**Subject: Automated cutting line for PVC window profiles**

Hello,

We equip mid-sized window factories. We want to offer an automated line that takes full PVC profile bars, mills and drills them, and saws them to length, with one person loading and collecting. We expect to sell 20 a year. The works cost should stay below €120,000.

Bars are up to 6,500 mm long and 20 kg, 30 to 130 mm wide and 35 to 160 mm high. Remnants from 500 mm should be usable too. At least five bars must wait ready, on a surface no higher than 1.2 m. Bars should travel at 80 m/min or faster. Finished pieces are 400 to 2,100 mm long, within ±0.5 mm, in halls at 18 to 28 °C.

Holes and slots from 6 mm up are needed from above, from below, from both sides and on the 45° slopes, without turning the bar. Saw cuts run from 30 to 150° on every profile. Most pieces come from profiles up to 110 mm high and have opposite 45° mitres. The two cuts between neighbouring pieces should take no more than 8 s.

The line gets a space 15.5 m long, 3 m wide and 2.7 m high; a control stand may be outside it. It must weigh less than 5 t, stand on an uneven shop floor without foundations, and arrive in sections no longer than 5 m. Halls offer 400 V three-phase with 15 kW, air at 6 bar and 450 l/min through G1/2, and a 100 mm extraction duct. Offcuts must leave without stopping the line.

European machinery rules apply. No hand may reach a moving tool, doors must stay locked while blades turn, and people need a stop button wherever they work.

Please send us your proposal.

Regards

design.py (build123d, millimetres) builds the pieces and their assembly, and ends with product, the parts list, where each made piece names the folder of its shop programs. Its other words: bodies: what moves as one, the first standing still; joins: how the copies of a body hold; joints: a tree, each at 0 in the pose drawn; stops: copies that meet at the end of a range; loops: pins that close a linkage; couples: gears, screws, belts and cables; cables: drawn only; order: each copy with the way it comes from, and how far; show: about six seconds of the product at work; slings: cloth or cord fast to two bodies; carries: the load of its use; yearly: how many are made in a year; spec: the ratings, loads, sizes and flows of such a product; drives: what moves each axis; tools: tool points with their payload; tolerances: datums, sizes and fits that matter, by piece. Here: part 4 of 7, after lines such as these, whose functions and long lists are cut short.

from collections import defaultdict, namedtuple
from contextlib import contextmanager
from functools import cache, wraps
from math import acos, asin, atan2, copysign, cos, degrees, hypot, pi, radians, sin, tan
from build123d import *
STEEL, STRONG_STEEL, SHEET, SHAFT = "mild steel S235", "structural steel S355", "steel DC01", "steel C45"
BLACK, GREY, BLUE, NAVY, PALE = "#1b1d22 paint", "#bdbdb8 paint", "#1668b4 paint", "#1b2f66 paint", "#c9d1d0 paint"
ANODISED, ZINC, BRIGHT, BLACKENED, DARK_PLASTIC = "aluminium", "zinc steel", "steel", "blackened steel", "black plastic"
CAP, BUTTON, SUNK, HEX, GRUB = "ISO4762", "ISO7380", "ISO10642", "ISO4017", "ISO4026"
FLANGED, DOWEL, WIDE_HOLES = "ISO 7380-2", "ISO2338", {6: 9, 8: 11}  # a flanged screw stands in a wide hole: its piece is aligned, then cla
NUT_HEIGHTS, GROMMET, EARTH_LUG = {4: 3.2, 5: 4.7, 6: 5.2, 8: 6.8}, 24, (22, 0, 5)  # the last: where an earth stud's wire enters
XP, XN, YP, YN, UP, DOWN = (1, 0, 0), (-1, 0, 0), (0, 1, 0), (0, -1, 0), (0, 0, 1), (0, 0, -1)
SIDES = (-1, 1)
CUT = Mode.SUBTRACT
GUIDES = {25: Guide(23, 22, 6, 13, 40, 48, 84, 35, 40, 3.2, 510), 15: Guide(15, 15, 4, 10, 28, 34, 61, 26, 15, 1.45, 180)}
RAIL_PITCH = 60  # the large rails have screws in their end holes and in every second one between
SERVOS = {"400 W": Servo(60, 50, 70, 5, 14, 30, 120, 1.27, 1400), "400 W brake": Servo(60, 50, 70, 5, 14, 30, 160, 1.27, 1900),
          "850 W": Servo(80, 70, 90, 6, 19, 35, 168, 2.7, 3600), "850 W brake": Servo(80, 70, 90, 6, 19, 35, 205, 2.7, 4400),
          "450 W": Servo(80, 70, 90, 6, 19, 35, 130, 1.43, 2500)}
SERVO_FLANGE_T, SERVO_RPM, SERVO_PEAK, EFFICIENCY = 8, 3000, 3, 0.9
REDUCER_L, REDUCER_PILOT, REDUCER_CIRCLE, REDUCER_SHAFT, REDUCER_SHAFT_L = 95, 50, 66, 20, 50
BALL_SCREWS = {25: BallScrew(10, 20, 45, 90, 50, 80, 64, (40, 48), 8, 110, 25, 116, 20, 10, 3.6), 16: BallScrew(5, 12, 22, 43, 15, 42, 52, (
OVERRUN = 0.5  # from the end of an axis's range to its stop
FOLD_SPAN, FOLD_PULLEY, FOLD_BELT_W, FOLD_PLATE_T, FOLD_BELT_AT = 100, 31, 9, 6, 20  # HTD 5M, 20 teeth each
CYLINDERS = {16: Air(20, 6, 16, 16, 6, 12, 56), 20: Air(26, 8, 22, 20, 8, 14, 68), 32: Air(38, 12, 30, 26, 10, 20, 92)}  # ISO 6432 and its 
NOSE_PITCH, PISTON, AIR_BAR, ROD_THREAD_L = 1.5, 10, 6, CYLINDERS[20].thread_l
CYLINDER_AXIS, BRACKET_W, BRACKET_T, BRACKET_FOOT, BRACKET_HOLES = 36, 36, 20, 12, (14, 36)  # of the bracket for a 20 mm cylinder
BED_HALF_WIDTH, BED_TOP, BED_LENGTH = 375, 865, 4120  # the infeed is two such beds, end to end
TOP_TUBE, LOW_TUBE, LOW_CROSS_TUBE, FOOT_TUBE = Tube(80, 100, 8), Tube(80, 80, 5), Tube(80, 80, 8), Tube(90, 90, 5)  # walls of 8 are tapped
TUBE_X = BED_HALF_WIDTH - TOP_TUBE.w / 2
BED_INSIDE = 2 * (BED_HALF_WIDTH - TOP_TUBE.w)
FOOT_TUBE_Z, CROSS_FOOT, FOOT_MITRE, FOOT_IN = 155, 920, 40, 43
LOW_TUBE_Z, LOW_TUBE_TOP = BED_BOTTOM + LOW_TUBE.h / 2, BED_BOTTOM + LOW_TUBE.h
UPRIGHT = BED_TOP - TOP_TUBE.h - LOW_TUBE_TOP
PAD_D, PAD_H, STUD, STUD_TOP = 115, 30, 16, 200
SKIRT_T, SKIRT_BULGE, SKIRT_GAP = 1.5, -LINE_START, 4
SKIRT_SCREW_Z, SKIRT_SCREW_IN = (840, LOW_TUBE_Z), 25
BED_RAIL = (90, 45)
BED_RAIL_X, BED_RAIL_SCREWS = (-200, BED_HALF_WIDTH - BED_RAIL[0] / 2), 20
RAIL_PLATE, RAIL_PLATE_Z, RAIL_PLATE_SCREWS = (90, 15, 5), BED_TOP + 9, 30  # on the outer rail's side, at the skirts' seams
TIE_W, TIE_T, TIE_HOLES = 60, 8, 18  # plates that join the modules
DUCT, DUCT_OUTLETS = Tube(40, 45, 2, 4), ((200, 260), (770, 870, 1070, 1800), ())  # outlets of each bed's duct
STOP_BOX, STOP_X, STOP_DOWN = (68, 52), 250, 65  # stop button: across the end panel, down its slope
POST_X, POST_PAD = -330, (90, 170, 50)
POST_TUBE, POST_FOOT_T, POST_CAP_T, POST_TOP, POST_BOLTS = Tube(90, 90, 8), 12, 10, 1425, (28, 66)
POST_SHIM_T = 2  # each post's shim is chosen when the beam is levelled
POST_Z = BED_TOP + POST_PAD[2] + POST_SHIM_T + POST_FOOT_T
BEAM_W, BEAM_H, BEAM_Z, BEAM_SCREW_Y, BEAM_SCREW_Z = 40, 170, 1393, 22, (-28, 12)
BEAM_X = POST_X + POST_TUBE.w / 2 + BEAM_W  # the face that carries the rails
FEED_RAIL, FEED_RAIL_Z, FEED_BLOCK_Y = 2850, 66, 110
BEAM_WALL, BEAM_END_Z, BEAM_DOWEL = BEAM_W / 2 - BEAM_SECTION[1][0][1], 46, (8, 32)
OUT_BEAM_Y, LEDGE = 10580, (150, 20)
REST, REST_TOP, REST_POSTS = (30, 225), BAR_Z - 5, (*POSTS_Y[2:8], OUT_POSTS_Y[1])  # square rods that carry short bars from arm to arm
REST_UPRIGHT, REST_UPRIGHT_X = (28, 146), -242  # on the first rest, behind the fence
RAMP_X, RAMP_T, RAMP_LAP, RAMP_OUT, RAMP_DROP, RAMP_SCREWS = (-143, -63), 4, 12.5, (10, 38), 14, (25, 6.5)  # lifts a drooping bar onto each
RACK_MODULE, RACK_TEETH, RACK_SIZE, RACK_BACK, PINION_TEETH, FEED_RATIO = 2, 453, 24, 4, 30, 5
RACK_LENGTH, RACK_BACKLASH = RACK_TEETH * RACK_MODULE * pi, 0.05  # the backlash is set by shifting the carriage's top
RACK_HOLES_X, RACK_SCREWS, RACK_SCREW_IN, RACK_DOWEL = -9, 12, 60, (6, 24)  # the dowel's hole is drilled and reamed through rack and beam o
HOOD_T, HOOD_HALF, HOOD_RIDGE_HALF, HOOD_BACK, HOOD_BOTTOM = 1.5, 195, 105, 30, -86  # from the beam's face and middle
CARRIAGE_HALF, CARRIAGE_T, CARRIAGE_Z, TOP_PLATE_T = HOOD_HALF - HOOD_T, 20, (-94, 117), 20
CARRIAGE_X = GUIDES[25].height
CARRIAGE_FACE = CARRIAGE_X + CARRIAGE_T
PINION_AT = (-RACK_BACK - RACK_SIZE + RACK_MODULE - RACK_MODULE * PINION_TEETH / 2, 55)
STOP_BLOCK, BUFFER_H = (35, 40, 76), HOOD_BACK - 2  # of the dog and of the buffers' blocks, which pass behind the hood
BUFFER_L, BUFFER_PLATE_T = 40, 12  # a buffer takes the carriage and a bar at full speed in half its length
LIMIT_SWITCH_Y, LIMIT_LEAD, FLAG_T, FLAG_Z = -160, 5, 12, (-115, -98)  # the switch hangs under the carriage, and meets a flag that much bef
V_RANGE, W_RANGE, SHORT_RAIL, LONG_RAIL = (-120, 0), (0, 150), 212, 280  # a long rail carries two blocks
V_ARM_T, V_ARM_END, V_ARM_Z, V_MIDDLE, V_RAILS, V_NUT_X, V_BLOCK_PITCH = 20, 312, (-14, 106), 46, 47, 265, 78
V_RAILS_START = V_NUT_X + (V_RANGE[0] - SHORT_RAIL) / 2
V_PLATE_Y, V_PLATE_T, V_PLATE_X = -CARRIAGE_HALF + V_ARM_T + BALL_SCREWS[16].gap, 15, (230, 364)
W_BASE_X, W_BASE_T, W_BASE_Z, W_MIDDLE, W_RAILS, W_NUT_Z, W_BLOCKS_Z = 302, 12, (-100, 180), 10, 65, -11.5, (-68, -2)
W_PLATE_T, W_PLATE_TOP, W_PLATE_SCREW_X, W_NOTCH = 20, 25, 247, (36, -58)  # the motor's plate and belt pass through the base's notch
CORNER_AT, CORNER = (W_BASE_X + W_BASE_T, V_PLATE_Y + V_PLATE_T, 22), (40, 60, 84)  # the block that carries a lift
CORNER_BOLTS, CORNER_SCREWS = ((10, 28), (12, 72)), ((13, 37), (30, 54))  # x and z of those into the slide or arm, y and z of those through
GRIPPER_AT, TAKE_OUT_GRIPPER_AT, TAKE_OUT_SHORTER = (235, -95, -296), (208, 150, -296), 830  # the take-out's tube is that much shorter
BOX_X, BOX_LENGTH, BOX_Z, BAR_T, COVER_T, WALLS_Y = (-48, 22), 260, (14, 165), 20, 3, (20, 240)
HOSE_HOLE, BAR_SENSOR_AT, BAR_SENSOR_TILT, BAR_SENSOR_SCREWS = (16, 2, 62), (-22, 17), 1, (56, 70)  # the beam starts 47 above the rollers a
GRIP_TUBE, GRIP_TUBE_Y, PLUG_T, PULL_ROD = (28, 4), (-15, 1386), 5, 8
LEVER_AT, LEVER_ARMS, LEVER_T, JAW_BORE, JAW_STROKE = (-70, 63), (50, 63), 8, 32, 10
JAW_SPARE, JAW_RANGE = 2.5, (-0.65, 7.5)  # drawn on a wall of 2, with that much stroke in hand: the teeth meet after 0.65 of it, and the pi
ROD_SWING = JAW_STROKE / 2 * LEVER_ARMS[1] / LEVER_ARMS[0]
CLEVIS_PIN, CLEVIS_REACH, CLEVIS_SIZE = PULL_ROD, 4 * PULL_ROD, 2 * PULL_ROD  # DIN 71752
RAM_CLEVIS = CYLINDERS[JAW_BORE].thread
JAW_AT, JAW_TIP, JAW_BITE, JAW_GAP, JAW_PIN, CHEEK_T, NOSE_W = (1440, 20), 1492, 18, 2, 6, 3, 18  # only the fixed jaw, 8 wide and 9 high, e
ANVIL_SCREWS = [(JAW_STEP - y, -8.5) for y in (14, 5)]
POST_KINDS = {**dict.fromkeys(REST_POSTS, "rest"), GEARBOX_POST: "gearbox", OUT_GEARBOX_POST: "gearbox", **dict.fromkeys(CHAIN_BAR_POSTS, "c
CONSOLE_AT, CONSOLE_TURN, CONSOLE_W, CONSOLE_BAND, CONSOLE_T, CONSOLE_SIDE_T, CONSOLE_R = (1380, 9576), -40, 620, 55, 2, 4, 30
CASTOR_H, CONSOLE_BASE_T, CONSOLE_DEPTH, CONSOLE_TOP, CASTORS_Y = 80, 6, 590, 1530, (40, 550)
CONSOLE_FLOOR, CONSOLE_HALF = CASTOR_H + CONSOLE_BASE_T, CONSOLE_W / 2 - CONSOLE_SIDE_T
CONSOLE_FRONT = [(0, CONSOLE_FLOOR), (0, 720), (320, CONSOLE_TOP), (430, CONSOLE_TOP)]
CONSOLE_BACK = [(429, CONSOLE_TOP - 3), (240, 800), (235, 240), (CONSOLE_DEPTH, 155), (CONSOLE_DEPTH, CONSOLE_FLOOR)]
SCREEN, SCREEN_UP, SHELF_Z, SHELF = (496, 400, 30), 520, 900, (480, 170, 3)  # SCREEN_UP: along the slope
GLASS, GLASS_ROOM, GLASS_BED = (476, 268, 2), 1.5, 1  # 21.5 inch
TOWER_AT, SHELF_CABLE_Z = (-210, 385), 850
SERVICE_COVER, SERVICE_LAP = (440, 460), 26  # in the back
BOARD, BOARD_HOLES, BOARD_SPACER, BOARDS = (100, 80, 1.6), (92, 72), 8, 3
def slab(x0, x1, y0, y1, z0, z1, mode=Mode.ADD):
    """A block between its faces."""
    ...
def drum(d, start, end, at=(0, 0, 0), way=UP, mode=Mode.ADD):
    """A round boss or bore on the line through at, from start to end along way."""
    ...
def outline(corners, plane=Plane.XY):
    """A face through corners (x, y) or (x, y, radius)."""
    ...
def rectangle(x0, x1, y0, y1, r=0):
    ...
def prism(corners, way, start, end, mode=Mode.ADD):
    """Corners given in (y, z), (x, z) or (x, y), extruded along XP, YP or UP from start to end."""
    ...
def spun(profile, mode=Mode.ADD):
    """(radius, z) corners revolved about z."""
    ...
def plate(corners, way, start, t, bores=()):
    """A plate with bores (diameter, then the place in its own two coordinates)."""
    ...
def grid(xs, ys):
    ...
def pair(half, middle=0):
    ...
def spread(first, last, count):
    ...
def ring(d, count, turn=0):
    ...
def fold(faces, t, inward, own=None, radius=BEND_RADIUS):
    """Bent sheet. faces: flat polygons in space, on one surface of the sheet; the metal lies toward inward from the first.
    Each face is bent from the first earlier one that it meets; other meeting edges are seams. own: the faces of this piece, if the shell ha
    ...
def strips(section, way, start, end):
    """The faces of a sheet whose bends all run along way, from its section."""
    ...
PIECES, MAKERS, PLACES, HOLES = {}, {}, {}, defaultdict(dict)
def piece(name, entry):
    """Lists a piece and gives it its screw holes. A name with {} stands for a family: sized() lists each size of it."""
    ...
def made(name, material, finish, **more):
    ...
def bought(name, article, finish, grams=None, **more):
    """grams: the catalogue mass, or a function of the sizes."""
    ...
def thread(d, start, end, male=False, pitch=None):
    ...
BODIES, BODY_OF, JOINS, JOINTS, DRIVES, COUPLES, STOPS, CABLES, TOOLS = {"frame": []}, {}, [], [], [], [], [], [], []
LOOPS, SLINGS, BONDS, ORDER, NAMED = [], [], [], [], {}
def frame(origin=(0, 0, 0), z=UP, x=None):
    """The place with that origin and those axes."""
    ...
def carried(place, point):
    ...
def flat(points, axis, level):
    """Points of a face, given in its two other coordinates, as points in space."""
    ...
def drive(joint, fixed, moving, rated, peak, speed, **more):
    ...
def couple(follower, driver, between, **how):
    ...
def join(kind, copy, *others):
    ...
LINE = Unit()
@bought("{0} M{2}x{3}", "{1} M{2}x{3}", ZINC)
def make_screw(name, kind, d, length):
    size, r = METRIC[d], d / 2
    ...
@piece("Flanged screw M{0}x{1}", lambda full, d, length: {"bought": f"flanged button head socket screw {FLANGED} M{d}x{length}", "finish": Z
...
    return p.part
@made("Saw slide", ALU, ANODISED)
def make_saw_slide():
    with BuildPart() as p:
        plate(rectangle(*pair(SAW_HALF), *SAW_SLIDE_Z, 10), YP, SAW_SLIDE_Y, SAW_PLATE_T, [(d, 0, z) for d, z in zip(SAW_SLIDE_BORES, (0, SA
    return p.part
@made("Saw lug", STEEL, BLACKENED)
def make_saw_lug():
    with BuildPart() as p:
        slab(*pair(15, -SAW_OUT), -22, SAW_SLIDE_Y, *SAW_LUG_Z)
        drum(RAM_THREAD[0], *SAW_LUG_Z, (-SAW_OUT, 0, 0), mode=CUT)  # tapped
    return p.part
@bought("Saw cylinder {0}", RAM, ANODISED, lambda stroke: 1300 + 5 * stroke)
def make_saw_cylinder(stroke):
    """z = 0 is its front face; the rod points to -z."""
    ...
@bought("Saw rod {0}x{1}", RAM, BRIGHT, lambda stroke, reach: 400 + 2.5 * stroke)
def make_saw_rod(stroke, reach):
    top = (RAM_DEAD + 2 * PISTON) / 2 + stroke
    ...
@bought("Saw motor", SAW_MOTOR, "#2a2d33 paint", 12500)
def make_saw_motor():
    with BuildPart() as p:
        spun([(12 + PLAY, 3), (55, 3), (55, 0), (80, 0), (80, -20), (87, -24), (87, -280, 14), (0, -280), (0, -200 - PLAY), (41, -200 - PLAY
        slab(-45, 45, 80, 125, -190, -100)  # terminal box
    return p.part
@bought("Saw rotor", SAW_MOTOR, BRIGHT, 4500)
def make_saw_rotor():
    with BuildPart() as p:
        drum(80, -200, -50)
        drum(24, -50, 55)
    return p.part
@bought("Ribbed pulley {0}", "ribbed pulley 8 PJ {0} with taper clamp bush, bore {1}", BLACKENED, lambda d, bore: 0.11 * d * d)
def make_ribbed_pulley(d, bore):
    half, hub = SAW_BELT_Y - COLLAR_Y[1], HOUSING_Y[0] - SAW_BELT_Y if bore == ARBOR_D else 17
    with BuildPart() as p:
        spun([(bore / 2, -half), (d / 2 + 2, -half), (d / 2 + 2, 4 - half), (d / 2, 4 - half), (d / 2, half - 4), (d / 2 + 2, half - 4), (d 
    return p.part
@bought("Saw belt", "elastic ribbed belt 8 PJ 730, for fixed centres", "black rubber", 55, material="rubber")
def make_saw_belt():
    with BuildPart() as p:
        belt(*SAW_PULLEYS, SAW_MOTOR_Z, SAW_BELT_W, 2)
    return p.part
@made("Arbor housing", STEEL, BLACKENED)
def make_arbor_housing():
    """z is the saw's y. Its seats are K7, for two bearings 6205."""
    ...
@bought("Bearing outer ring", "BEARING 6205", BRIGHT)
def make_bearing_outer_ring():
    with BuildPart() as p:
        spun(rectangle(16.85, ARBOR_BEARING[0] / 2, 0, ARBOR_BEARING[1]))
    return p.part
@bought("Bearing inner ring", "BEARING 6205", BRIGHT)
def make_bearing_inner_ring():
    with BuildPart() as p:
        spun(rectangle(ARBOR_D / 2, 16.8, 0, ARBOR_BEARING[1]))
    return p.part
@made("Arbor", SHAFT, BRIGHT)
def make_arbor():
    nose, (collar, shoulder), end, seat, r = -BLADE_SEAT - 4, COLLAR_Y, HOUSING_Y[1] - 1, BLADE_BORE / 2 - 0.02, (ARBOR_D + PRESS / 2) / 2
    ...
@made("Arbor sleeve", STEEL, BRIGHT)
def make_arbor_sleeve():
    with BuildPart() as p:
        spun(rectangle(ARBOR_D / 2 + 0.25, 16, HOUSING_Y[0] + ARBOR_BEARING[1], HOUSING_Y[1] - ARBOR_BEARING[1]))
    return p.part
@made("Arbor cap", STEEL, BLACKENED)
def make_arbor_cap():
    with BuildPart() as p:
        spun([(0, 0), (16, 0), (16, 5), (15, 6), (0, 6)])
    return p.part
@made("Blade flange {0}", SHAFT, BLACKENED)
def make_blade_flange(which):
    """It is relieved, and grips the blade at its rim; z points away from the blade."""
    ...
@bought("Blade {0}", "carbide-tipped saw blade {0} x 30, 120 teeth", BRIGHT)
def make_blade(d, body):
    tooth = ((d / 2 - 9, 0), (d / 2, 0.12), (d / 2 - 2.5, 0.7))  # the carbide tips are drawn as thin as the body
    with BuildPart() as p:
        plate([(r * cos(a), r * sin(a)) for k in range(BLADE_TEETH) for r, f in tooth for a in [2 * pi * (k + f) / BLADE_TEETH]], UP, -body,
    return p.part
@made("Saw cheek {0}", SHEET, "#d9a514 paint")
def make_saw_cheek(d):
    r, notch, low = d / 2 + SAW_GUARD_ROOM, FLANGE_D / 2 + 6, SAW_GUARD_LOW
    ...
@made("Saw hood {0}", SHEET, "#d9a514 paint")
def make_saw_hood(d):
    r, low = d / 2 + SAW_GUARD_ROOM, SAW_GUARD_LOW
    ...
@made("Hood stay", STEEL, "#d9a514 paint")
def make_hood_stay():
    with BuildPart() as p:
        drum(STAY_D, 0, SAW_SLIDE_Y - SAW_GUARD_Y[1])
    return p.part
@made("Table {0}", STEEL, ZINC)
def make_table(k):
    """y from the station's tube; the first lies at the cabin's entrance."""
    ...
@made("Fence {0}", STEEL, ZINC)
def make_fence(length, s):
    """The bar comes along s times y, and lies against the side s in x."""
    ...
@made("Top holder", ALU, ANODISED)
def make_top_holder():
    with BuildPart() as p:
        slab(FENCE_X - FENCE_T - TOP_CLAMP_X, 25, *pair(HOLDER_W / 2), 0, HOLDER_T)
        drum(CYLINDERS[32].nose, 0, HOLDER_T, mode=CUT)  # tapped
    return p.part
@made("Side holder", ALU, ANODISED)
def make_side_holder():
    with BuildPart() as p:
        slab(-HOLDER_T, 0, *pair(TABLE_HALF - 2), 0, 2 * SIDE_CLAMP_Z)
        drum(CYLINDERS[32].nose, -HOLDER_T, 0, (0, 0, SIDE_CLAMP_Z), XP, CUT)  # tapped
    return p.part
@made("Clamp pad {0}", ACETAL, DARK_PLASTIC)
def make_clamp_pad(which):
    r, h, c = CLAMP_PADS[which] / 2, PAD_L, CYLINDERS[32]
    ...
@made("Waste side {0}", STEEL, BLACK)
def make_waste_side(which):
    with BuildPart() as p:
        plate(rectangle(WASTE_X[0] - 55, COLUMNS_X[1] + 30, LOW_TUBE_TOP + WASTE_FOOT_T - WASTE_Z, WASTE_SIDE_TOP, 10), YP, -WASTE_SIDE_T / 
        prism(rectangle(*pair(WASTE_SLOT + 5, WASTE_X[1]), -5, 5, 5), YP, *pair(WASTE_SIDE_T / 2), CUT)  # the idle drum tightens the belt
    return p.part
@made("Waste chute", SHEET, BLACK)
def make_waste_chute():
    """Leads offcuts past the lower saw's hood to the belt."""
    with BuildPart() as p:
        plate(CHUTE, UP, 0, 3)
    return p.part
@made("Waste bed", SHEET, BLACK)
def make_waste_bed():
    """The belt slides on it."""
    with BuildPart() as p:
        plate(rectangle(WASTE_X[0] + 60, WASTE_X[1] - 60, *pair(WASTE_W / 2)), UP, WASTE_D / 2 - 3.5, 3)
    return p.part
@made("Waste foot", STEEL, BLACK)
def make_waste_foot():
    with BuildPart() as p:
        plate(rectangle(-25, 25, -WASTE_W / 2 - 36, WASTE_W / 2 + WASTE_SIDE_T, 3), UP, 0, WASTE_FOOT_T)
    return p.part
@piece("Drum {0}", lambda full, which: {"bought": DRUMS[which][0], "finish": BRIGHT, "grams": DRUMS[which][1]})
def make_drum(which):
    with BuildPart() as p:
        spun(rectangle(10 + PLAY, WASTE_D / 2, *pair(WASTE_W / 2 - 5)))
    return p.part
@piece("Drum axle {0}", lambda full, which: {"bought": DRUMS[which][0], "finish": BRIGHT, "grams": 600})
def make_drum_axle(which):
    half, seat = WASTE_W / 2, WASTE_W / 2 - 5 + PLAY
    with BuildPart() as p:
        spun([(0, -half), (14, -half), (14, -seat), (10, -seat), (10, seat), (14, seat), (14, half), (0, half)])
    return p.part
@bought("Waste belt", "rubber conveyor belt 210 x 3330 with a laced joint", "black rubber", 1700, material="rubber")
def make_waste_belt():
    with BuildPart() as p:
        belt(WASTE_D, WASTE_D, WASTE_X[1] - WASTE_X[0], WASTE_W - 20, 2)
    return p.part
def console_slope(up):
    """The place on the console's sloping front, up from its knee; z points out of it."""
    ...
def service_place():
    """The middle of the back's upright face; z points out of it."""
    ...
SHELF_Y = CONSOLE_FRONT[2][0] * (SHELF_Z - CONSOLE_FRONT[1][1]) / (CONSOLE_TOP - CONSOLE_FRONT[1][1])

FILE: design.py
@made("Console base", STEEL, BLACK)
def make_console_base():
    with BuildPart() as p:
        plate(rectangle(*pair(CONSOLE_HALF), 0, CONSOLE_DEPTH), UP, CASTOR_H, CONSOLE_BASE_T, [(GROMMET, 0, 120)])
    return p.part


@made("Console side", STEEL, NAVY)
def make_console_side():
    outer, (_, knee, brow, top), (_, waist, heel, toe, _) = CONSOLE_R + CONSOLE_T, CONSOLE_FRONT, CONSOLE_BACK
    with BuildPart() as p:
        plate([(0, CASTOR_H, 2), (*knee, outer), (*brow, outer), (*top, 1), (*waist, CONSOLE_R), (*heel, CONSOLE_R), (*toe, outer), (CONSOLE_DEPTH, CASTOR_H, 2)], XP, -CONSOLE_SIDE_T / 2, CONSOLE_SIDE_T)
    return p.part


@made("Console band", SHEET, BLUE)
def make_console_band():
    with BuildPart() as p:
        fold(strips(CONSOLE_FRONT, XP, *pair(CONSOLE_BAND / 2)), CONSOLE_T, YP, radius=CONSOLE_R)
    return p.part


@made("Console front", SHEET, BLACK)
def make_console_front():
    face = console_slope(SCREEN_UP)
    with BuildPart() as p:
        fold(strips(CONSOLE_FRONT, XP, *pair(CONSOLE_HALF - CONSOLE_BAND)), CONSOLE_T, YP, radius=CONSOLE_R)
        drum(40, -CONSOLE_T, 0, face.position, carried(face, UP) - face.position, CUT)  # for the screen's cables
        drum(12, CONSOLE_TOP - CONSOLE_T, CONSOLE_TOP, (*TOWER_AT, 0), mode=CUT)
        drum(GROMMET, -CONSOLE_T, 0, carried(console_slope(140), (170, 0, 0)), carried(face, UP) - face.position, CUT)  # for the stop button's
    return p.part


@made("Console back", SHEET, NAVY)
def make_console_back():
    with BuildPart() as p:
        fold(strips(CONSOLE_BACK, XP, *pair(CONSOLE_HALF)), CONSOLE_T, YN, radius=CONSOLE_R)
        window = rectangle(*pair(SERVICE_COVER[0] / 2 - SERVICE_LAP), *pair(SERVICE_COVER[1] / 2 - SERVICE_LAP), 10)
        extrude(outline(window, Plane(service_place())), CONSOLE_T, both=True, mode=CUT)
    return p.part


@made("Service cover", SHEET, NAVY)
def make_service_cover():
    with BuildPart() as p:
        plate(rectangle(*pair(SERVICE_COVER[0] / 2), *pair(SERVICE_COVER[1] / 2), 8), UP, 0, CONSOLE_T)
    return p.part


@made("Shelf", STEEL, BLACK)
def make_shelf():
    with BuildPart() as p:
        plate([(-SHELF[0] / 2, 0), (-SHELF[0] / 2, -SHELF[1], 20), (SHELF[0] / 2, -SHELF[1], 20), (SHELF[0] / 2, 0)], UP, 0, SHELF[2], [(12, 170, -70)])
    return p.part


@made("Shelf gusset", STEEL, BLACK)
def make_shelf_gusset():
    drop = 100
    with BuildPart() as p:
        plate([(0, 0), (20 - SHELF[1], 0), (20 - SHELF[1], -12, 3), (-drop * SHELF_Y / (SHELF_Z - CONSOLE_FRONT[1][1]), -drop)], XP, -SHELF[2] / 2, SHELF[2])
    return p.part


PANEL_PC = "panel computer with 21.5 inch touch screen, 24 V 60 W"
GLASS_Z = SCREEN[2] - GLASS[2] - 1


@bought("Screen frame", PANEL_PC, DARK_PLASTIC, 5200)
def make_screen_frame():
    w, h, t = SCREEN
    with BuildPart() as p:
        plate(rectangle(*pair(w / 2), *pair(h / 2), 8), UP, 0, t)
        slab(*pair(GLASS[0] / 2 + GLASS_ROOM), *pair(GLASS[1] / 2 + GLASS_ROOM), GLASS_Z - GLASS_BED, t, CUT)
    return p.part


@bought("Screen gasket", PANEL_PC, "black rubber", material="rubber")
def make_screen_gasket():
    with BuildPart() as p:
        slab(*pair(GLASS[0] / 2 + GLASS_ROOM), *pair(GLASS[1] / 2 + GLASS_ROOM), GLASS_Z - GLASS_BED, GLASS_Z)
        slab(*pair(GLASS[0] / 2 - 8), *pair(GLASS[1] / 2 - 8), GLASS_Z - GLASS_BED, GLASS_Z, CUT)
    return p.part


@bought("Screen glass", PANEL_PC, "#0b0d12 plastic", material="glass")
def make_screen_glass():
    with BuildPart() as p:
        slab(*pair(GLASS[0] / 2), *pair(GLASS[1] / 2), GLASS_Z, GLASS_Z + GLASS[2])
    return p.part


TOWER = "signal tower, red and green, 24 V 3 W"


@bought("Tower pole", TOWER, ANODISED, 150)
def make_tower_pole():
    with BuildPart() as p:
        spun([(0, 0), (26, 0), (26, 4), (9, 4), (9, 110), (20, 118), (20, 150), (0, 150)])
    return p.part


@piece("Lamp {0}", lambda full, colour: {"bought": TOWER, "finish": colour + " plastic", "material": "PC"})
def make_lamp(colour):
    with BuildPart() as p:
        spun([(0, 0), (20, 0), (20, 48, 3), (0, 48)])
    return p.part


CASTOR = "swivel castor 60, 80 kg, with total lock"


@bought("Castor fork", CASTOR, ZINC, 190)
def make_castor_fork():
    with BuildPart() as p:
        plate(rectangle(-30, 30, -30, 30, 6), UP, CASTOR_H - 3, 3)
        drum(44, CASTOR_H - 14, CASTOR_H - 3)
        for x in (-15, 13):
            prism([(-16, CASTOR_H - 12), (16, CASTOR_H - 12), (26, 22, 8), (6, 22, 8)], XP, x, x + 2)
        drum(8, -14, 14, (0, 15, 30), XP)
        slab(-10, 10, 10, 52, CASTOR_H - 14, CASTOR_H - 11)  # brake pedal
    return p.part


@bought("Castor wheel", CASTOR, DARK_PLASTIC, material="PA6")
def make_castor_wheel():
    with BuildPart() as p:
        spun([(4, -12), (30, -12, 4), (30, 12, 4), (4, 12)])
    return p.part


@made("Valve board", "FR4", "green plastic")
def make_valve_board():
    """Eight channels that switch the valves' coils."""
    with BuildPart() as p:
        slab(*pair(BOARD[0] / 2), *pair(BOARD[1] / 2), 0, BOARD[2])
    return p.part


@bought("Board spacer", "spacer 3.4 x 6 x 8", "white plastic", material="PA6")
def make_board_spacer():
    with BuildPart() as p:
        spun(rectangle(1.7, 3, 0, BOARD_SPACER))
    return p.part


# ================================================================ layout: guides, screw drives, cylinders
Carrier = namedtuple("Carrier", "copy unit d points")  # a block or nut housing, and the holes that a slide is screwed to


def screw_along(unit, d, points, grip, copy, base, sink, under=()):
    """Screws a rail or rack down at points; base is a copy, or a function that gives the copy under a point."""
    rows = defaultdict(list)
    for p in points:
        rows[base(unit.point(p)) if callable(base) else base].append(p)
    for other, row in rows.items():
        unit.screw(d, row, UP, grip, [copy, *under], other, sink=sink)


def rails(unit, size, length, ys, base, riser=False):
    """Rails along x on the face z = 0 of base."""
    g, lift = GUIDES[size], riser and BALL_SCREWS[25 if size == 25 else 16].riser
    count = int((length - 30) // RAIL_PITCH) + 1
    xs = [x for k, x in enumerate(spread(*pair((count - 1) * RAIL_PITCH / 2), count)) if size == 15 or min(k, count - 1 - k) % 2 == 0]
    for y in ys:
        under = [unit.put(make_riser.sized(size, length), (0, y, 0), travel=60)] if riser else []
        rail = unit.put(make_rail.sized(size, length), (0, y, lift), travel=60)
        screw_along(unit, g.screw, [(x, y, 0) for x in xs], lift + g.seat, rail, base, g.rail_h - g.seat, under)
    return unit.at((0, 0, lift))


def blocks(unit, size, xs, ys, body, end):
    """Guide blocks, run onto their rails at x = end."""
    g, way = GUIDES[size], XP if end > 0 else XN
    tops = [unit.at((x, y, g.height)) for x, y in grid(xs, ys)]
    copies = [top.on(body).copy(make_guide_block.sized(size), (0, 0, -g.height)) for top in tops]
    unit.step(copies, way, max(abs(end - x) for x in xs) + g.block_l / 2 + 2)
    return [Carrier(copy, top, g.screw, grid(pair(g.holes / 2), pair(g.holes / 2))) for copy, top in zip(copies, tops)]


def guideway(unit, size, length, ys, base, body, xs, riser=False, end=1):
    return blocks(rails(unit, size, length, ys, base, riser), size, xs, ys, body, end * length / 2)


def screw_on(carriers, slide, t, kind=CAP, sink=0):
    """Screws a slide of thickness t to its blocks and nut housing."""
    for c in carriers:
        c.unit.screw(c.d, flat(c.points, UP, 0), UP, t - sink, [slide], c.copy, kind, sink)


def servo(unit, kind, mount, name, travel=60, slotted=False):
    """A servo with its flange on z = 0 of unit and its shaft along z; gives stator and rotor. slotted: it is bolted through a motor plate."""
    s = SERVOS[kind]
    unit.joint(name, "hinge", (0, 0, 0), UP)
    stator, rotor = unit.put_unit([(make_servo_stator.sized(kind), unit.body), (make_servo_rotor.sized(kind), name)], way=DOWN, travel=travel)
    corners = flat(ring(s.circle, 4, 45), UP, 0)
    if slotted:
        unit.bolt(s.screw, corners, DOWN, SERVO_FLANGE_T, [stator], mount, FOLD_PLATE_T, CAP)
    else:
        unit.screw(s.screw, corners, DOWN, SERVO_FLANGE_T, [stator], mount)
    return stator, rotor


def geared_servo(unit, kind, ratio, mount, t, name, turn=0):
    """Reducer and servo on the copy mount, which is t thick; the shaft points along z. Gives stator, rotor and the reducer's output."""
    unit.joint(name + " pinion", "hinge", (0, 0, 0), UP)
    housing, carrier, sun = unit.put_unit([(make_reducer_housing.sized(ratio), unit.body), (make_reducer_carrier.sized(ratio), name + " pinion", Rot(0, 0, turn)),
                                           (make_reducer_sun.sized(ratio), name + " rotor")], way=DOWN, travel=70)
    unit.screw(6, flat(ring(REDUCER_CIRCLE, 4, 45), UP, 0), UP, t, [mount], housing, SUNK)
    stator, rotor = servo(unit.at((0, 0, -REDUCER_L)), kind, housing, name + " rotor")
    join("clamp", sun, rotor)
    couple(name + " rotor", name + " pinion", (sun, carrier), ratio=ratio, unit=True)
    return stator, rotor, carrier


def screw_motor(unit, b, kind, name, screw, fixed, folded):
    """The servo on the fixed bearing's end: in line through a coupling, or folded back through a belt."""
    if not folded:
        coupling = unit.on(name + " rotor").put("Jaw coupling", frame((b.fixed_l - 48, 0, 0), XN), XN, 70)
        stator, rotor = servo(unit.at(frame(z=XP)), kind, fixed, name + " rotor")
        join("clamp", coupling, screw, rotor)
        return stator, rotor
    unit.joint(name + " screw", "hinge", (0, 0, 0), XP)
    face = unit.at(frame(z=XN, x=YN if folded == "beside" else DOWN))
    motor_plate = face.put(make_motor_plate.sized(folded), travel=32)
    face.screw(5, [(v, 0, 0) if folded == "beside" else (0, v, 0) for v in pair(19)], UP, FOLD_PLATE_T, [motor_plate], fixed, SUNK, length=16)
    stator, rotor = servo(face.at((FOLD_SPAN, 0, 0)), kind, motor_plate, name + " rotor", 35, True)
    wheels = [face.on(name + body).put(make_small_pulley.sized(bore), (x, 0, FOLD_BELT_AT), travel=18) for body, bore, x in ((" rotor", SERVOS[kind].shaft, FOLD_SPAN), (" screw", b.journal, 0))]
    JOINS.extend([wheel, shaft, "clamp"] for wheel, shaft in zip(wheels, (rotor, screw)))
    couple(name + " rotor", name + " screw", wheels, belt=face.put("Small belt", (0, 0, FOLD_BELT_AT), in_place="wound"))
    return stator, rotor


def screw_drive(unit, d, name, span, base, kind, folded=None):
    """Drives the slide name along x of unit, whose origin lies on base under the nut. The motor is at -x: in line, or folded "beside" or "behind"."""
    b, s = BALL_SCREWS[d], SERVOS[kind]
    spare = b.nut_l / 2 + b.buffer + OVERRUN
    length, axis = round(span[1] - span[0] + 2 * spare), unit.at((span[0] - spare, 0, b.centre))
    turning = name + (" screw" if folded else " rotor")
    nut_at = (spare - span[0], 0, 0)
    buffers = [(make_screw_buffer.sized(d), unit.body, at) for at in (Location(), Pos(length, 0, 0) * Rot(0, 0, 180)) if b.buffer]
    with axis.bench("screw drive", UP, 100, [(0, 0, 2), (-300, 0, 0)] if folded == "behind" else None):
        screw, nut, housing, fixed, free, *ends = axis.put_unit([
            (make_ball_screw.sized(d, length), turning), (make_ball_nut.sized(d), name, nut_at), (make_nut_housing.sized(d), name, nut_at),
            (make_fixed_bearing.sized(d), unit.body), (make_free_bearing.sized(d), unit.body, (length, 0, 0)), *buffers])
        stator, rotor = screw_motor(axis.at((-b.fixed_l, 0, 0)), b, kind, name, screw, fixed, folded)
    sink, feet = 6 * (d == 16), pair(b.foot_w / 2 - (7 if d == 16 else 12))
    for copy, xs in ((fixed, (-18, -75) if d == 25 else (-8,)), (free, (length + b.free_l / 2,))):
        axis.screw(b.screw, flat(grid(xs, feet), UP, -b.centre), UP, b.foot_t - sink, [copy], base, sink=sink)
    for at, stop in zip(span, ends or (fixed, free)):
        STOPS.append({"joint": name, "at": at, "between": [nut, stop]})
    couple(turning, name, (screw, nut), ratio=-360 / b.lead, unit=True)
    thrust = round(2000 * pi * s.newton_metres * EFFICIENCY / b.lead, -1)
    drive(name, stator, rotor, thrust, SERVO_PEAK * thrust, SERVO_RPM * b.lead / 60, brake="brake" in kind)
    return Carrier(housing, unit.at((-0.2 * d, 0, b.gap)), b.screw, grid(pair(b.nut_holes[0] / 2 - 3), pair(b.nut_holes[1] / 2)))

def cylinder(unit, bore, stroke, reach, name, own_joint=True, way=DOWN, travel=60, out=0, span=None):
    """A cylinder with its shoulder on z = 0 and its rod along z, which drives the slide name. Gives barrel and rod.
    It is drawn retracted, or out by so much; span: the slide's range, if that is less than the stroke."""
    c, barrel, rod = CYLINDERS[bore], make_barrel.sized(bore, stroke), make_piston_rod.sized(bore, stroke, reach)
    PIECES[barrel]["threads"] = [thread(c.nose, (0, 0, 0), (0, 0, c.nose_l), True, NOSE_PITCH)]
    PIECES[rod]["threads"] = [thread(c.thread, (0, 0, reach - c.thread_l), (0, 0, reach), True)]
    if own_joint:
        unit.joint(name, "slide", (0, 0, 0), UP, span or (0, stroke))
    copies = unit.put_unit([(barrel, unit.body), (rod, name, (0, 0, out))], way=way, travel=travel)
    air_drive(name, *copies, bore, c.rod, (stroke - out,) if out else (0, stroke))
    return copies


def air_drive(name, barrel, rod, bore, rod_d, ends, speed=200):
    """Rated: what the cylinder pulls; peak: what it pushes. ends: where the piston meets a cap."""
    pull, push = (round(AIR_BAR / 10 * pi * (bore ** 2 - d ** 2) / 4) for d in (rod_d, 0))
    drive(name, barrel, rod, pull, push, speed)
    STOPS.extend({"joint": name, "at": at, "between": [rod, barrel]} for at in ends)
    NAMED[name + " barrel"] = barrel


def bracket_cylinder(unit, stroke, reach, name, base, ports=UP):
    """A 20 mm cylinder in its bracket on the face z = 0 of base; it pushes toward -x."""
    bracket = unit.put("Cylinder bracket", travel=60)
    unit.screw(6, [(x, 0, 0) for x in BRACKET_HOLES], UP, BRACKET_FOOT, [bracket], base)
    cylinder(unit.at(frame((0, 0, CYLINDER_AXIS), XN, ports)), 20, stroke, reach, name, False, travel=reach + 2)


# ================================================================ layout: beds
Bed = namedtuple("Bed", "unit seams tops lows stations crosses low_crosses pads caps")


def cross_foot(unit, length, weld):
    """A cross foot along x at the unit's origin, welded under the copies weld; gives its tube and the places of its two feet."""
    tube = unit.put(make_cross_foot.sized(length), frame((0, 0, FOOT_TUBE_Z + FOOT_TUBE.h / 2), XP), DOWN, weld=weld)
    feet = [unit.at((x, 0, 0)) for x in pair(length / 2 - FOOT_IN)]
    for foot in feet:
        foot.put("Foot plate", (0, 0, FOOT_TUBE_Z), DOWN, weld=[tube])
    return tube, feet


def levelling_feet(feet):
    for foot in feet:
        foot.put_unit([("Levelling pad", foot.body), ("Levelling stud", foot.body)], way=DOWN, travel=70)
    LINE.step([foot.copy(make_thin_nut.sized(STUD), (0, 0, FOOT_TUBE_Z + FOOT_TUBE.wall)) for foot in feet], UP, 42)


def bed(y, seams, feet_y, posts_y, free_end, way):
    """A welded bed from y on. free_end: the end (0, -1 or None) that gets a panel; way: it is slid in from there."""
    unit, length, top_z = LINE.at((0, y, 0)), seams[-1], BED_TOP - TOP_TUBE.h / 2
    stations = [LOW_TUBE.w / 2, *seams[1:-1], length - LOW_TUBE.w / 2]
    kinds = ["end" if k == 0 == free_end or k == len(stations) - 1 and free_end == -1 else "tied" if k in (0, len(stations) - 1) else "plain" for k in range(len(stations))]
    low_tube = lambda s: frame((s * TUBE_X, length / 2, LOW_TUBE_Z), YP if seams[1] <= length - seams[-2] else YN, (-s, 0, 0))
    with unit.bench("bed", way, 400):
        lows = [unit.put(make_bed_low_tube.sized(length), low_tube(-1))]
        low_crosses = [unit.put(make_low_cross_tube.sized("tied" if kind == "tied" else "plain"), frame((0, y, LOW_TUBE_Z), XP), weld=lows) for y, kind in zip(stations, kinds)]
        lows.append(unit.put(make_bed_low_tube.sized(length), low_tube(1), XP, weld=low_crosses))
        uprights = [[unit.put("Bed upright", (s * TUBE_X, y, LOW_TUBE_TOP + UPRIGHT / 2), weld=[low]) for y in stations] for s, low in zip(SIDES, lows)]
        tops = [unit.put(make_bed_top_tube.sized(f"{length} {side}", length), frame((s * TUBE_X, length / 2, top_z), YP, XN), weld=row) for s, side, row in zip(SIDES, "LR", uprights)]
        crosses = [unit.put(make_top_cross_tube.sized("end" if kind == "end" else "plain"), frame((0, y, top_z), XP), weld=tops) for y, kind in zip(stations, kinds)]
        pads = {at: unit.put("Post pad", (POST_X, at - y, BED_TOP), weld=tops[:1]) for at in posts_y if 0 < at - y < length}
        caps, out = [], YN if free_end == 0 else YP
        for tubes, z, row in ((tops, top_z, "top"), (lows, LOW_TUBE_Z, "low")) if free_end is not None else ():
            caps.append([unit.put(make_tube_cap.sized(row), frame((s * TUBE_X, seams[free_end], z), out, (s, 0, 0)), out, 20, [tube]) for s, tube in zip(SIDES, tubes)])
        levelling_feet([foot for y in feet_y for foot in cross_foot(unit.at((0, y, 0)), CROSS_FOOT, lows)[1]])
    return Bed(unit, seams, tops, lows, [y + s for s in stations], crosses, low_crosses, pads, caps)


def tie(y0, y1, first, second, way=-1):
    """Two plates and an earth strap from one module's low cross tube to the next one's."""
    path = [(0, 0, 40), (0, 340 * way, 0)]
    for x in pair(BED_INSIDE / 3):
        tie_plate = LINE.put(make_tie_plate.sized(round(y1 - y0)), (x, (y0 + y1) / 2, LOW_TUBE_TOP), path=path)
        for y, tube in ((y0, first), (y1, second)):
            LINE.screw(8, [(at, y, LOW_TUBE_TOP) for at in pair(TIE_HOLES, x)], UP, TIE_T, [tie_plate], tube, path=path)
    BONDS.append([LINE.at((0, y, LOW_TUBE_TOP)).earth_stud(tube) for y, tube in ((y0, first), (y1, second))])


def bed_rails(beds, joints, first):
    """The slotted rails over the beds, in lengths between joints; gives (start, end, left copy, right copy) for each length."""
    lengths = []
    for k, (y0, y1) in enumerate(zip(joints, joints[1:])):
        copies = [LINE.put(make_bed_rail.sized(first + k, round(y1 - y0)), frame((x, (y0 + y1) / 2, BED_TOP + BED_RAIL[1] / 2), YP, XN)) for x in BED_RAIL_X]
        for b in beds:
            for station, cross in zip(b.stations, b.crosses):
                for x, rail, tube in zip(BED_RAIL_X, copies, (cross, b.tops[1])):
                    if spots := [(x, y, BED_TOP) for y in pair(BED_RAIL_SCREWS, station) if y0 < y < y1]:
                        LINE.screw(8, spots, UP, BED_RAIL[1], [rail], tube, SUNK, length=55)
        lengths.append((y0, y1, *copies))
    return lengths


def rail_plates(lengths, ys):
    """Where two lengths meet, the plate holds them in line."""
    for y in ys:
        side = LINE.at((BED_HALF_WIDTH, y, RAIL_PLATE_Z))
        copy = side.put("Rail plate", way=XP, travel=20)
        for at in pair(RAIL_PLATE_SCREWS):
            side.screw(4, [(0, at, 0)], XP, RAIL_PLATE[2], [copy], next(right for y0, y1, _, right in lengths if y0 < y + at < y1), SUNK)


def rail_caps(length, end):
    way = YP if end else YN
    for x, rail in zip(BED_RAIL_X, length[2:]):
        join("press", LINE.put("Rail cap", frame((x, length[end], BED_TOP + BED_RAIL[1] / 2), way), way, 20), rail)


def bulged_panel(side, name, half):
    with side.bench("panel", XP, 200):
        panel = side.put(name)
        for s in SIDES:
            side.put("Skirt cheek", (0, s * (half - SKIRT_T / 2), 0), (0, s, 0), 20, [panel])
    return panel


def skirts(b, which):
    """Skirts on the operator's side, and a cable duct on the other."""
    length, rear = b.seams[-1], -BED_HALF_WIDTH
    for y0, y1 in zip(b.seams, b.seams[1:]):
        side, span = b.unit.at((BED_HALF_WIDTH, (y0 + y1) / 2, BED_TOP)), round(y1 - y0)
        panel = bulged_panel(side, make_skirt.sized(span), span / 2 - SKIRT_GAP)
        for z, tube, ys in zip(SKIRT_SCREW_Z, (b.tops[1], b.lows[1]), ((0,), ())):
            side.screw(5, [(0, y, z - BED_TOP) for y in (*ys, *pair(span / 2 - SKIRT_SCREW_IN))], XP, SKIRT_T, [panel], tube, BUTTON)
    duct = b.unit.put(make_cable_duct.sized(which, length, DUCT_OUTLETS[which - 1]), frame((rear - DUCT.w / 2, length / 2, SKIRT_SCREW_Z[0]), YP, XN), XN, 60)
    b.unit.screw(6, [(rear, y, SKIRT_SCREW_Z[0]) for y in spread(300, length - 300, 3)], XN, DUCT.wall, [duct], b.tops[0], FLANGED, DUCT.w - DUCT.wall)
    for y in DUCT_OUTLETS[which - 1]:
        b.unit.at((rear - DUCT.w / 2, y, SKIRT_SCREW_Z[0] + DUCT.h / 2)).grommet(duct)


def stop_button(unit, name, panel, t, kind=BUTTON):
    box = NAMED[name + " stop"] = unit.put_unit([("Stop box", unit.body), ("Stop collar", unit.body, (0, 0, STOP_BOX[1])), ("Stop mushroom", unit.body, (0, 0, STOP_BOX[1]))], travel=30)[0]
    unit.screw(4, [(v, v, 0) for v in pair(24)], DOWN, t, [panel], box, kind)


def end_panel(b, end):
    side = b.unit.at(Pos(0, b.seams[end], BED_TOP) * Rot(0, 0, 90 if end else -90))
    with side.bench("end", XP, 200):
        panel = bulged_panel(side, "End panel", BED_HALF_WIDTH)
        stop_button(side.at(STOP_PLACE), "outfeed" if end else "infeed", panel, SKIRT_T)
    for z, cross, caps in zip(SKIRT_SCREW_Z, (b.crosses[end], b.low_crosses[end]), b.caps):
        for y, tube in zip((0, *pair((BED_HALF_WIDTH - SKIRT_SCREW_IN) * (-1 if end else 1))), (cross, *caps)):
            side.screw(5, [(0, y, z - BED_TOP)], XP, SKIRT_T, [panel], tube, BUTTON)


# ================================================================ layout: posts, beam, carriages, grippers
def bar_ramp(unit, base):
    """On the top z = 0 of base, at its face y = 0."""
    unit.screw(4, [(x, RAMP_SCREWS[1], 0) for x in pair(RAMP_SCREWS[0], sum(RAMP_X) / 2)], UP, RAMP_T, [unit.put("Bar ramp", travel=20)], base, SUNK, length=12)


def post(y, pad):
    unit = LINE.at((POST_X, y, POST_Z))
    shim = unit.put("Post shim", (0, 0, -POST_FOOT_T), travel=20)
    with unit.bench("post", UP, 60):
        foot = unit.put("Post foot")
        tube = unit.put(make_post_tube.sized(POST_KINDS.get(y, "plain")), (0, 0, (POST_TOP - POST_CAP_T - POST_Z) / 2), weld=[foot])
        cap = unit.put("Post cap", (0, 0, POST_TOP - POST_Z), weld=[tube])
    grip = POST_FOOT_T + POST_SHIM_T
    unit.screw(10, flat(grid(pair(POST_BOLTS[0]), pair(POST_BOLTS[1])), UP, -grip), UP, grip, [foot, shim], pad, HEX, length=30)
    seat = LINE.at((BEAM_X, y, BEAM_Z - BEAM_H / 2))
    seat.screw(6, [(-BEAM_W, at, -LEDGE[1] / 2) for at in pair(24)], XP, BEAM_W, [seat.put("Beam ledge", way=XP, travel=50)], tube, SUNK)
    if y in REST_POSTS:
        root = LINE.at(frame((POST_X + POST_TUBE.w / 2, y, REST_TOP - REST[0] / 2), XP))
        rest = root.put("Bar rest", travel=30)
        root.screw(10, [(0, 0, 0)], DOWN, POST_TUBE.wall, [tube], rest, sink=POST_TUBE.w - POST_TUBE.wall, length=20)
        bar_ramp(LINE.at((0, y - REST[0] / 2, REST_TOP)), rest)
    if y == REST_POSTS[0]:
        top = LINE.at((REST_UPRIGHT_X, y, REST_TOP))
        top.screw(8, [(0, 0, 0)], DOWN, REST[0], [rest], top.put("Rest upright", travel=20), SUNK)
    return tube, cap


Beam = namedtuple("Beam", "ends length_at racks")  # length_at gives the copy that lies at a place


def beam_plate(name, y, way, length):
    end = LINE.at((BEAM_X, y, BEAM_Z))
    copy = end.put(name, way=way, travel=30)
    end.screw(8, [(-BEAM_W / 2, 0, z) for z in pair(BEAM_END_Z)], way, 10, [copy], length, BUTTON, length=25)
    end.screw(5, flat(grid(pair(13.5, -BEAM_W / 2), pair(78.5)), YP, 0), way, 10, [copy], length, BUTTON)
    return copy


def beam(ends, first, posts, closed):
    """The lengths between ends, from the last one on, each dowelled to the next; then rails and racks. closed: the far plate goes on beforehand."""
    face, lengths, (d, dowel_l) = LINE.at((BEAM_X, 0, BEAM_Z)), {}, BEAM_DOWEL
    for k, (y0, y1) in reversed(list(enumerate(zip(ends, ends[1:])))):
        name, place = make_beam.sized(first + k, y1 - y0), frame((-BEAM_W / 2, (y0 + y1) / 2, 0), YP, XN)
        if y1 in lengths:
            joint = [(-BEAM_W / 2, y1, BEAM_END_Z)]  # one dowel sets the height; the post's face lines up both backs
            face.dowel(d, dowel_l, joint, YN, dowel_l / 2, lengths[y1])
            lengths[y0] = face.put(name, place, path=[(0, -dowel_l, 0), (60, 0, 0)])
            face.ream(d, joint, YP, dowel_l / 2 + 1.5, lengths[y0])
        elif closed:
            with face.bench("beam", XP, 900):
                lengths[y0] = face.put(name, place)
                beam_plate("Beam far plate", y1, YP, lengths[y0])
        else:
            lengths[y0] = face.put(name, place, XP, 60)
        for at, (tube, _) in posts.items():
            if spots := [(-BEAM_W, y, z) for y, z in grid(pair(BEAM_SCREW_Y, at), BEAM_SCREW_Z) if y0 < y < y1]:
                face.screw(8, spots, XP, BEAM_WALL, [lengths[y0]], tube, sink=BEAM_W - BEAM_WALL)
    length_at, racks = lambda p: lengths[max(y for y in lengths if y <= p[1])], []
    for k in range((ends[-1] - ends[0]) // FEED_RAIL):
        rails(face.at(frame((0, ends[0] + (k + 0.5) * FEED_RAIL, 0), XP, YP)), 25, FEED_RAIL, pair(FEED_RAIL_Z), length_at)
        top = face.at((-RACK_BACK, ends[0] + k * RACK_LENGTH, BEAM_H / 2))
        racks.append(top.put("Rack", travel=40))
        screw_along(top, 6, [(RACK_HOLES_X, y, 0) for y in spread(RACK_SCREW_IN, RACK_LENGTH - RACK_SCREW_IN, RACK_SCREWS)], RACK_SIZE - 7, racks[-1], length_at, 7)
        middle = (RACK_HOLES_X, RACK_LENGTH / 2)  # one dowel fixes the steel rack on the aluminium beam; the screws keep it in line
        top.ream(RACK_DOWEL[0], [(*middle, RACK_SIZE)], UP, RACK_SIZE + 1, racks[-1])
        top.dowel(*RACK_DOWEL, [(*middle, 0)], UP, 7, length_at(top.point((*middle, 0))))
    return Beam(ends, length_at, racks)


def travel_end(unit, b):
    """What lies beyond one end of a carriage's travel: unit lies there, with y pointing on. Gives the buffer."""
    seat = unit.at((0, STOP_BLOCK[1] / 2 + OVERRUN + BUFFER_L + BUFFER_PLATE_T, 0))
    with seat.bench("buffer", XP, 50):
        block = seat.put("Buffer block")
        plate_, buffer = seat.put_unit([("Buffer plate", seat.body), ("Feed buffer", seat.body)], way=YN, travel=20)
        join("glue", buffer, plate_)
        seat.screw(6, [(15, 0, z) for z in pair(9)], YP, STOP_BLOCK[1], [block], plate_, SUNK)
    seat.screw(8, flat(grid(pair(10, STOP_BLOCK[1] / 2), pair(26)), XP, 0), XP, BUFFER_H - 9, [block], b.length_at(seat.point((0, 0, 0))), sink=9)
    return buffer


def carriage(name, y, span, b, arm):
    """A rack-driven carriage at y on the beam b, with the piece arm on it; gives its unit, its plate and the arm."""
    at, start, racks = LINE.at((BEAM_X, y, BEAM_Z)), b.ends[0], b.racks
    unit = at.joint(name, "slide", (0, 0, 0), YP, span)
    runners = blocks(at.at(frame(z=XP, x=YP)), 25, pair(FEED_BLOCK_Y), pair(FEED_RAIL_Z), name, b.ends[-1 if start else 0] - y)
    buffers = [travel_end(at.at(Pos(0, end, 0) * Rot(90 - 90 * s, 0, 0)), b) for s, end in zip(SIDES, span)]
    for s, end in zip(SIDES, span):
        flag = at.at((0, end + LIMIT_SWITCH_Y + s * (FLAG_T / 2 - LIMIT_LEAD), 0))
        flag.screw(5, [(x, 0, -BEAM_H / 2) for x in pair(13, -BEAM_W / 2)], DOWN, -FLAG_Z[0] - BEAM_H / 2, [flag.put("Limit flag", way=DOWN, travel=30)], b.length_at(flag.point((0, 0, 0))))
    with unit.bench("carriage", XP, 60):
        base = unit.put("Carriage plate")
        dog = unit.put("Carriage dog", way=XN, travel=40)
        unit.screw(8, [(CARRIAGE_X, 0, z) for z in pair(22)], XP, CARRIAGE_T - 9, [base], dog, sink=9, length=30)
        outrigger = unit.put(arm, way=XP, travel=40)
        unit.screw(8, [(CARRIAGE_FACE, V_ARM_T / 2 - CARRIAGE_HALF, z) for z in (0, 40, 92)], XN, CARRIAGE_T - 9, [base], outrigger, sink=9, length=25)
        NAMED[name + " switch"] = gear_on(unit.at(frame((CARRIAGE_X + CARRIAGE_T / 2, LIMIT_SWITCH_Y, CARRIAGE_Z[0]), DOWN, XP)), "Limit switch", base)
    screw_on(runners, base, CARRIAGE_T, sink=8)
    STOPS.extend({"joint": name, "at": end, "between": [dog, buffer]} for end, buffer in zip(span, buffers))
    head = unit.at(frame((*PINION_AT, CARRIAGE_Z[1] + TOP_PLATE_T), DOWN, XN))
    radius, gap_behind = RACK_MODULE * PINION_TEETH / 2, (y + PINION_AT[1] - start) % (RACK_MODULE * pi)
    with unit.bench("feed drive", UP, 60):
        top = unit.put("Carriage top")
        stator, rotor, carrier = geared_servo(head, "850 W", FEED_RATIO, top, TOP_PLATE_T, name)
        pinion = head.on(name + " pinion").put("Pinion", Pos(0, 0, REDUCER_SHAFT_L - 22) * Rot(0, 0, 180 + degrees(gap_behind / radius)), travel=30)
        join("clamp", pinion, carrier)
    unit.screw(8, [(CARRIAGE_X + CARRIAGE_T / 2, v, CARRIAGE_Z[1]) for v in (-150, -55, 20, 75)], UP, TOP_PLATE_T, [top], base, FLANGED, length=35)
    couple(name + " pinion", name, (pinion, racks[int((y - start) // RACK_LENGTH)]), ratio=round(degrees(1 / radius), 6), unit=True)
    thrust = round(1000 * SERVOS["850 W"].newton_metres * FEED_RATIO * EFFICIENCY / radius)
    drive(name, stator, rotor, thrust, SERVO_PEAK * thrust, 1667)
    NAMED[name + " top"], NAMED[name + " block"] = top, runners[1].copy
    return unit, base, outrigger


def cross_slides(unit, arm):
    """The gripper's V and W axes; gives the gripper's unit and its top bar."""
    v_face = unit.at(frame((V_NUT_X, V_ARM_T - CARRIAGE_HALF, V_MIDDLE), YP, XP))
    v = unit.joint("gripper side", "slide", (V_NUT_X, 0, V_MIDDLE), XP, V_RANGE)
    carriers = []
    for length, y, xs in ((SHORT_RAIL, -V_RAILS, [0]), (LONG_RAIL, V_RAILS, [0, V_BLOCK_PITCH])):
        middle = V_RAILS_START + length / 2 - V_NUT_X
        carriers += guideway(v_face.at((middle, 0, 0)), 15, length, [y], arm, v.body, [x - middle for x in xs], True)
    carriers.append(screw_drive(v_face, 16, v.body, V_RANGE, arm, "400 W", "beside"))
    slide = v.put("V plate", way=YP, travel=40)
    screw_on(carriers[::-1], slide, V_PLATE_T)
    return lift(v, "gripper lift", slide, Pos(*GRIPPER_AT))


def lift(unit, name, mount, gripper_place):
    """A W axis, built on the bench and bolted to the copy mount; gives the gripper's unit and its top bar."""
    face, corner, middle = unit.at(frame((W_BASE_X, W_MIDDLE, W_NUT_Z), XN, UP)), unit.at(CORNER_AT), sum(W_BASE_Z) / 2
    w = unit.joint(name, "slide", (W_BASE_X, W_MIDDLE, 0), UP, W_RANGE)
    grip = w.at(gripper_place)
    with unit.bench("lift", path=[(0, 10, 0), (300, 0, 0)]):
        base = unit.put("W base")
        block = corner.put("Corner block", way=XP, travel=30)
        corner.screw(8, flat(grid(*CORNER_SCREWS), XP, 0), XN, W_BASE_T, [base], block, SUNK)
        carriers = guideway(face.at((middle - W_NUT_Z, 0, 0)), 15, LONG_RAIL, pair(W_RAILS), base, name, [z - middle for z in W_BLOCKS_Z], True, -1)
        carriers.append(screw_drive(face, 16, name, W_RANGE, base, "400 W brake", "behind"))
        with w.bench("lift slide", XN, 20):
            slide = w.put("W plate")
            top = grip.put("Gripper top", way=DOWN, travel=30)
            w.screw(6, [(W_PLATE_SCREW_X, y, GRIPPER_AT[2] + BOX_Z[1]) for y in spread(*pair(50, W_MIDDLE), 3)], DOWN, BAR_T - 7, [top], slide, sink=7)
        screw_on(carriers, slide, W_PLATE_T, sink=6)
    corner.screw(8, flat(grid(*CORNER_BOLTS), YP, 0), YP, CORNER[1] - 15, [block], mount, sink=15)
    return grip, top


def gripper(unit, name, top, pieces=("Gripper", "Pull"), shorter=0):
    """The cylinder rocks the lever, the lever pulls the rod, and the rod shuts the jaw. pieces: the names of tube and rod."""
    (ly, lz), (up, down), (jy, jz), nose = LEVER_AT, LEVER_ARMS, (JAW_AT[0] - shorter, JAW_AT[1]), unit.at((0, -shorter, 0))
    tube_ends = (GRIP_TUBE_Y[0], GRIP_TUBE_Y[1] - shorter)
    lever = unit.joint(name + " lever", "hinge", (0, ly, lz), XP)
    rod = unit.joint(name + " pull rod", "slide", (0, 0, 0), YP)
    jaw = unit.joint(name + " jaw", "hinge", (0, jy, jz), XP)
    lean, ram = Rot(-degrees(atan2(JAW_STROKE / 2, up)), 0, 0), unit.on(name)
    forks = [(ram, RAM_CLEVIS, (0, ly + JAW_STROKE / 2 + 4 * RAM_CLEVIS, lz + up), YN), (unit, CLEVIS_PIN, (0, ly + CLEVIS_REACH, lz), YN),
             (rod, CLEVIS_PIN, (0, ly - ROD_SWING + CLEVIS_REACH, 0), YN), (rod, CLEVIS_PIN, (0, jy - ROD_SWING - CLEVIS_REACH, 0), YP)]
    reach = WALLS_Y[0] + BAR_T - forks[0][2][1] + CYLINDERS[JAW_BORE].thread_l - JAW_SPARE
    with unit.bench("gripper", path=[(0, 0, -3), (0, -400, 0)]):
        keel = NAMED[name + " keel"] = unit.put("Gripper keel")
        tube = unit.put(make_gripper_tube.sized(pieces[0], tube_ends[1] - tube_ends[0]), frame((0, tube_ends[0], 0), YP), DOWN, 40, [keel])
        plugs = [unit.put("Tube plug", frame((0, y, 0), way), way, 30, [tube]) for y, way in zip(tube_ends, (YN, YP))]
        cheeks = [nose.put(make_nose_cheek.sized(side), (x, 0, 0), YP, 20, plugs[1:]) for side, x in zip("LR", (-NOSE_W / 2 - CHEEK_T, NOSE_W / 2))]
        walls = [unit.put(make_gripper_wall.sized(1), (0, WALLS_Y[0], 0), travel=30)]
        cylinder(unit.at(frame((0, WALLS_Y[0] + BAR_T, lz + up), YN, DOWN)), JAW_BORE, JAW_STROKE, reach, name, travel=100, out=JAW_SPARE, span=JAW_RANGE)
        walls.append(unit.put(make_gripper_wall.sized(2), (0, WALLS_Y[1], 0), travel=30))
        for y, wall in zip(WALLS_Y, walls):
            unit.screw(6, [(x, y + BAR_T / 2, BOX_Z[0] + BAR_T) for x in (-39, -23)], DOWN, BAR_T - 7, [keel], wall, sink=7)
        unit.put(make_threaded_rod.sized(PULL_ROD, 90), frame((0, ly + CLEVIS_REACH - ROD_THREAD_L + 90, lz), YP), YN, 30)
        rod.put(make_pull_rod.sized(pieces[1], round(PULL_ROD_Y[1] - PULL_ROD_Y[0] - shorter)), frame((0, PULL_ROD_Y[0], 0), YP), YN, 1500)
        unit.put(make_nut.sized(PULL_ROD), frame((0, WALLS_Y[0], lz), YN), YN, 70)
        clevises = [owner.put(make_clevis.sized(d), frame(at, way, XP), way, 25 if way == YN else 90) for owner, d, at, way in forks]
        lever.put("Jaw lever", Pos(0, ly, lz) * lean, YN, 40)
        moving = jaw.put("Moving jaw", (0, jy, jz), UP, 50)
        for owner, d, at, way in forks[:3]:
            owner.put(make_clevis_pin.sized(d), frame(at, way, XP), XP, 30)
        join("press", rod.put(make_spring_pin.sized(CLEVIS_PIN, CLEVIS_SIZE), frame((-CLEVIS_SIZE / 2, jy - ROD_SWING, 0), XP), XP, 40), clevises[3])
        join("press", unit.put(make_dowel.sized(JAW_PIN, NOSE_W + 2 * CHEEK_T), frame((-NOSE_W / 2 - CHEEK_T, jy, jz), XP), XP, 40), *cheeks)
        anvil = nose.put("Fixed jaw", way=DOWN, travel=30)
        spacers = [nose.put("Jaw spacer", (x, 0, 0), DOWN, 30) for x in (-NOSE_W / 2, LEVER_T / 2)]
        nose.screw(4, [(-NOSE_W / 2, *at) for at in ANVIL_SCREWS], XP, NOSE_W + CHEEK_T, [cheeks[1], anvil, *spacers], cheeks[0], BUTTON, length=25)
        sensor = NAMED[name + " sensor"] = unit.put("Bar sensor", (BAR_SENSOR_AT[0], BOX_LENGTH, BAR_SENSOR_AT[1]), path=[(0, 10, 0), (0, 0, 40)])
        unit.screw(4, [(BAR_SENSOR_AT[0], BOX_LENGTH, z) for z in BAR_SENSOR_SCREWS], YP, 3, [sensor], walls[1], BUTTON)
    STOPS.append({"joint": name, "at": JAW_RANGE[0], "between": [moving, anvil]})
    for y, wall in zip(WALLS_Y, walls):
        unit.screw(6, [(x, y + BAR_T / 2, BOX_Z[1] - BAR_T) for x in (-39, -23)], UP, BAR_T - 7, [top], wall, sink=7)
    for x, way in ((BOX_X[1], XP), (BOX_X[0], XN)):
        cover = unit.put("Gripper cover", Pos(x, 0, 0) if way == XP else Pos(x, 0, sum(BOX_Z)) * Rot(0, 180, 0), way, 10)
        for z, bar in ((BOX_Z[0] + BAR_T / 2, keel), (BOX_Z[1] - BAR_T / 2, top)):
            unit.screw(4, [(x, y, z) for y in (12, 122, 232)], way, COVER_T, [cover], bar, SUNK)
    along = lever.at(lean).way(UP)
    LOOPS.extend({"type": "slot", "between": [lever.body, owner.body], "at": unit.point(Vector(at) + Vector(way) * 4 * d), "axis": unit.way(XP), "along": along} for owner, d, at, way in forks[:3:2])
    LOOPS.append({"type": "slot", "between": [jaw.body, rod.body], "at": unit.point((0, jy - ROD_SWING, 0)), "axis": unit.way(XP), "along": unit.way(Vector(0, ROD_SWING, jz).normalized())})
    TOOLS.append({"on": anvil, "at": nose.point((0, JAW_TIP - 10, 0)), "payload_kg": 20})  # the heaviest bar; it lies on the rollers and the jaws only push and pull it


def hood(unit, base, arm):
    with unit.bench("hood", XP, 520):
        ridge = unit.put("Hood ridge")
        near, far = (unit.put(name, way=way, travel=40, weld=[ridge]) for name, way in (("Hood near side", YN), ("Hood far side", YP)))
    edge = CARRIAGE_X + CARRIAGE_T / 2
    unit.screw(6, [(190, -CARRIAGE_HALF, 62)], YN, HOOD_T, [near], arm, BUTTON)
    unit.screw(5, [(edge, -CARRIAGE_HALF, -70)], YN, HOOD_T, [near], base, BUTTON)
    unit.screw(5, [(edge, CARRIAGE_HALF, z) for z in (-70, 64)], YP, HOOD_T, [far], base, BUTTON)
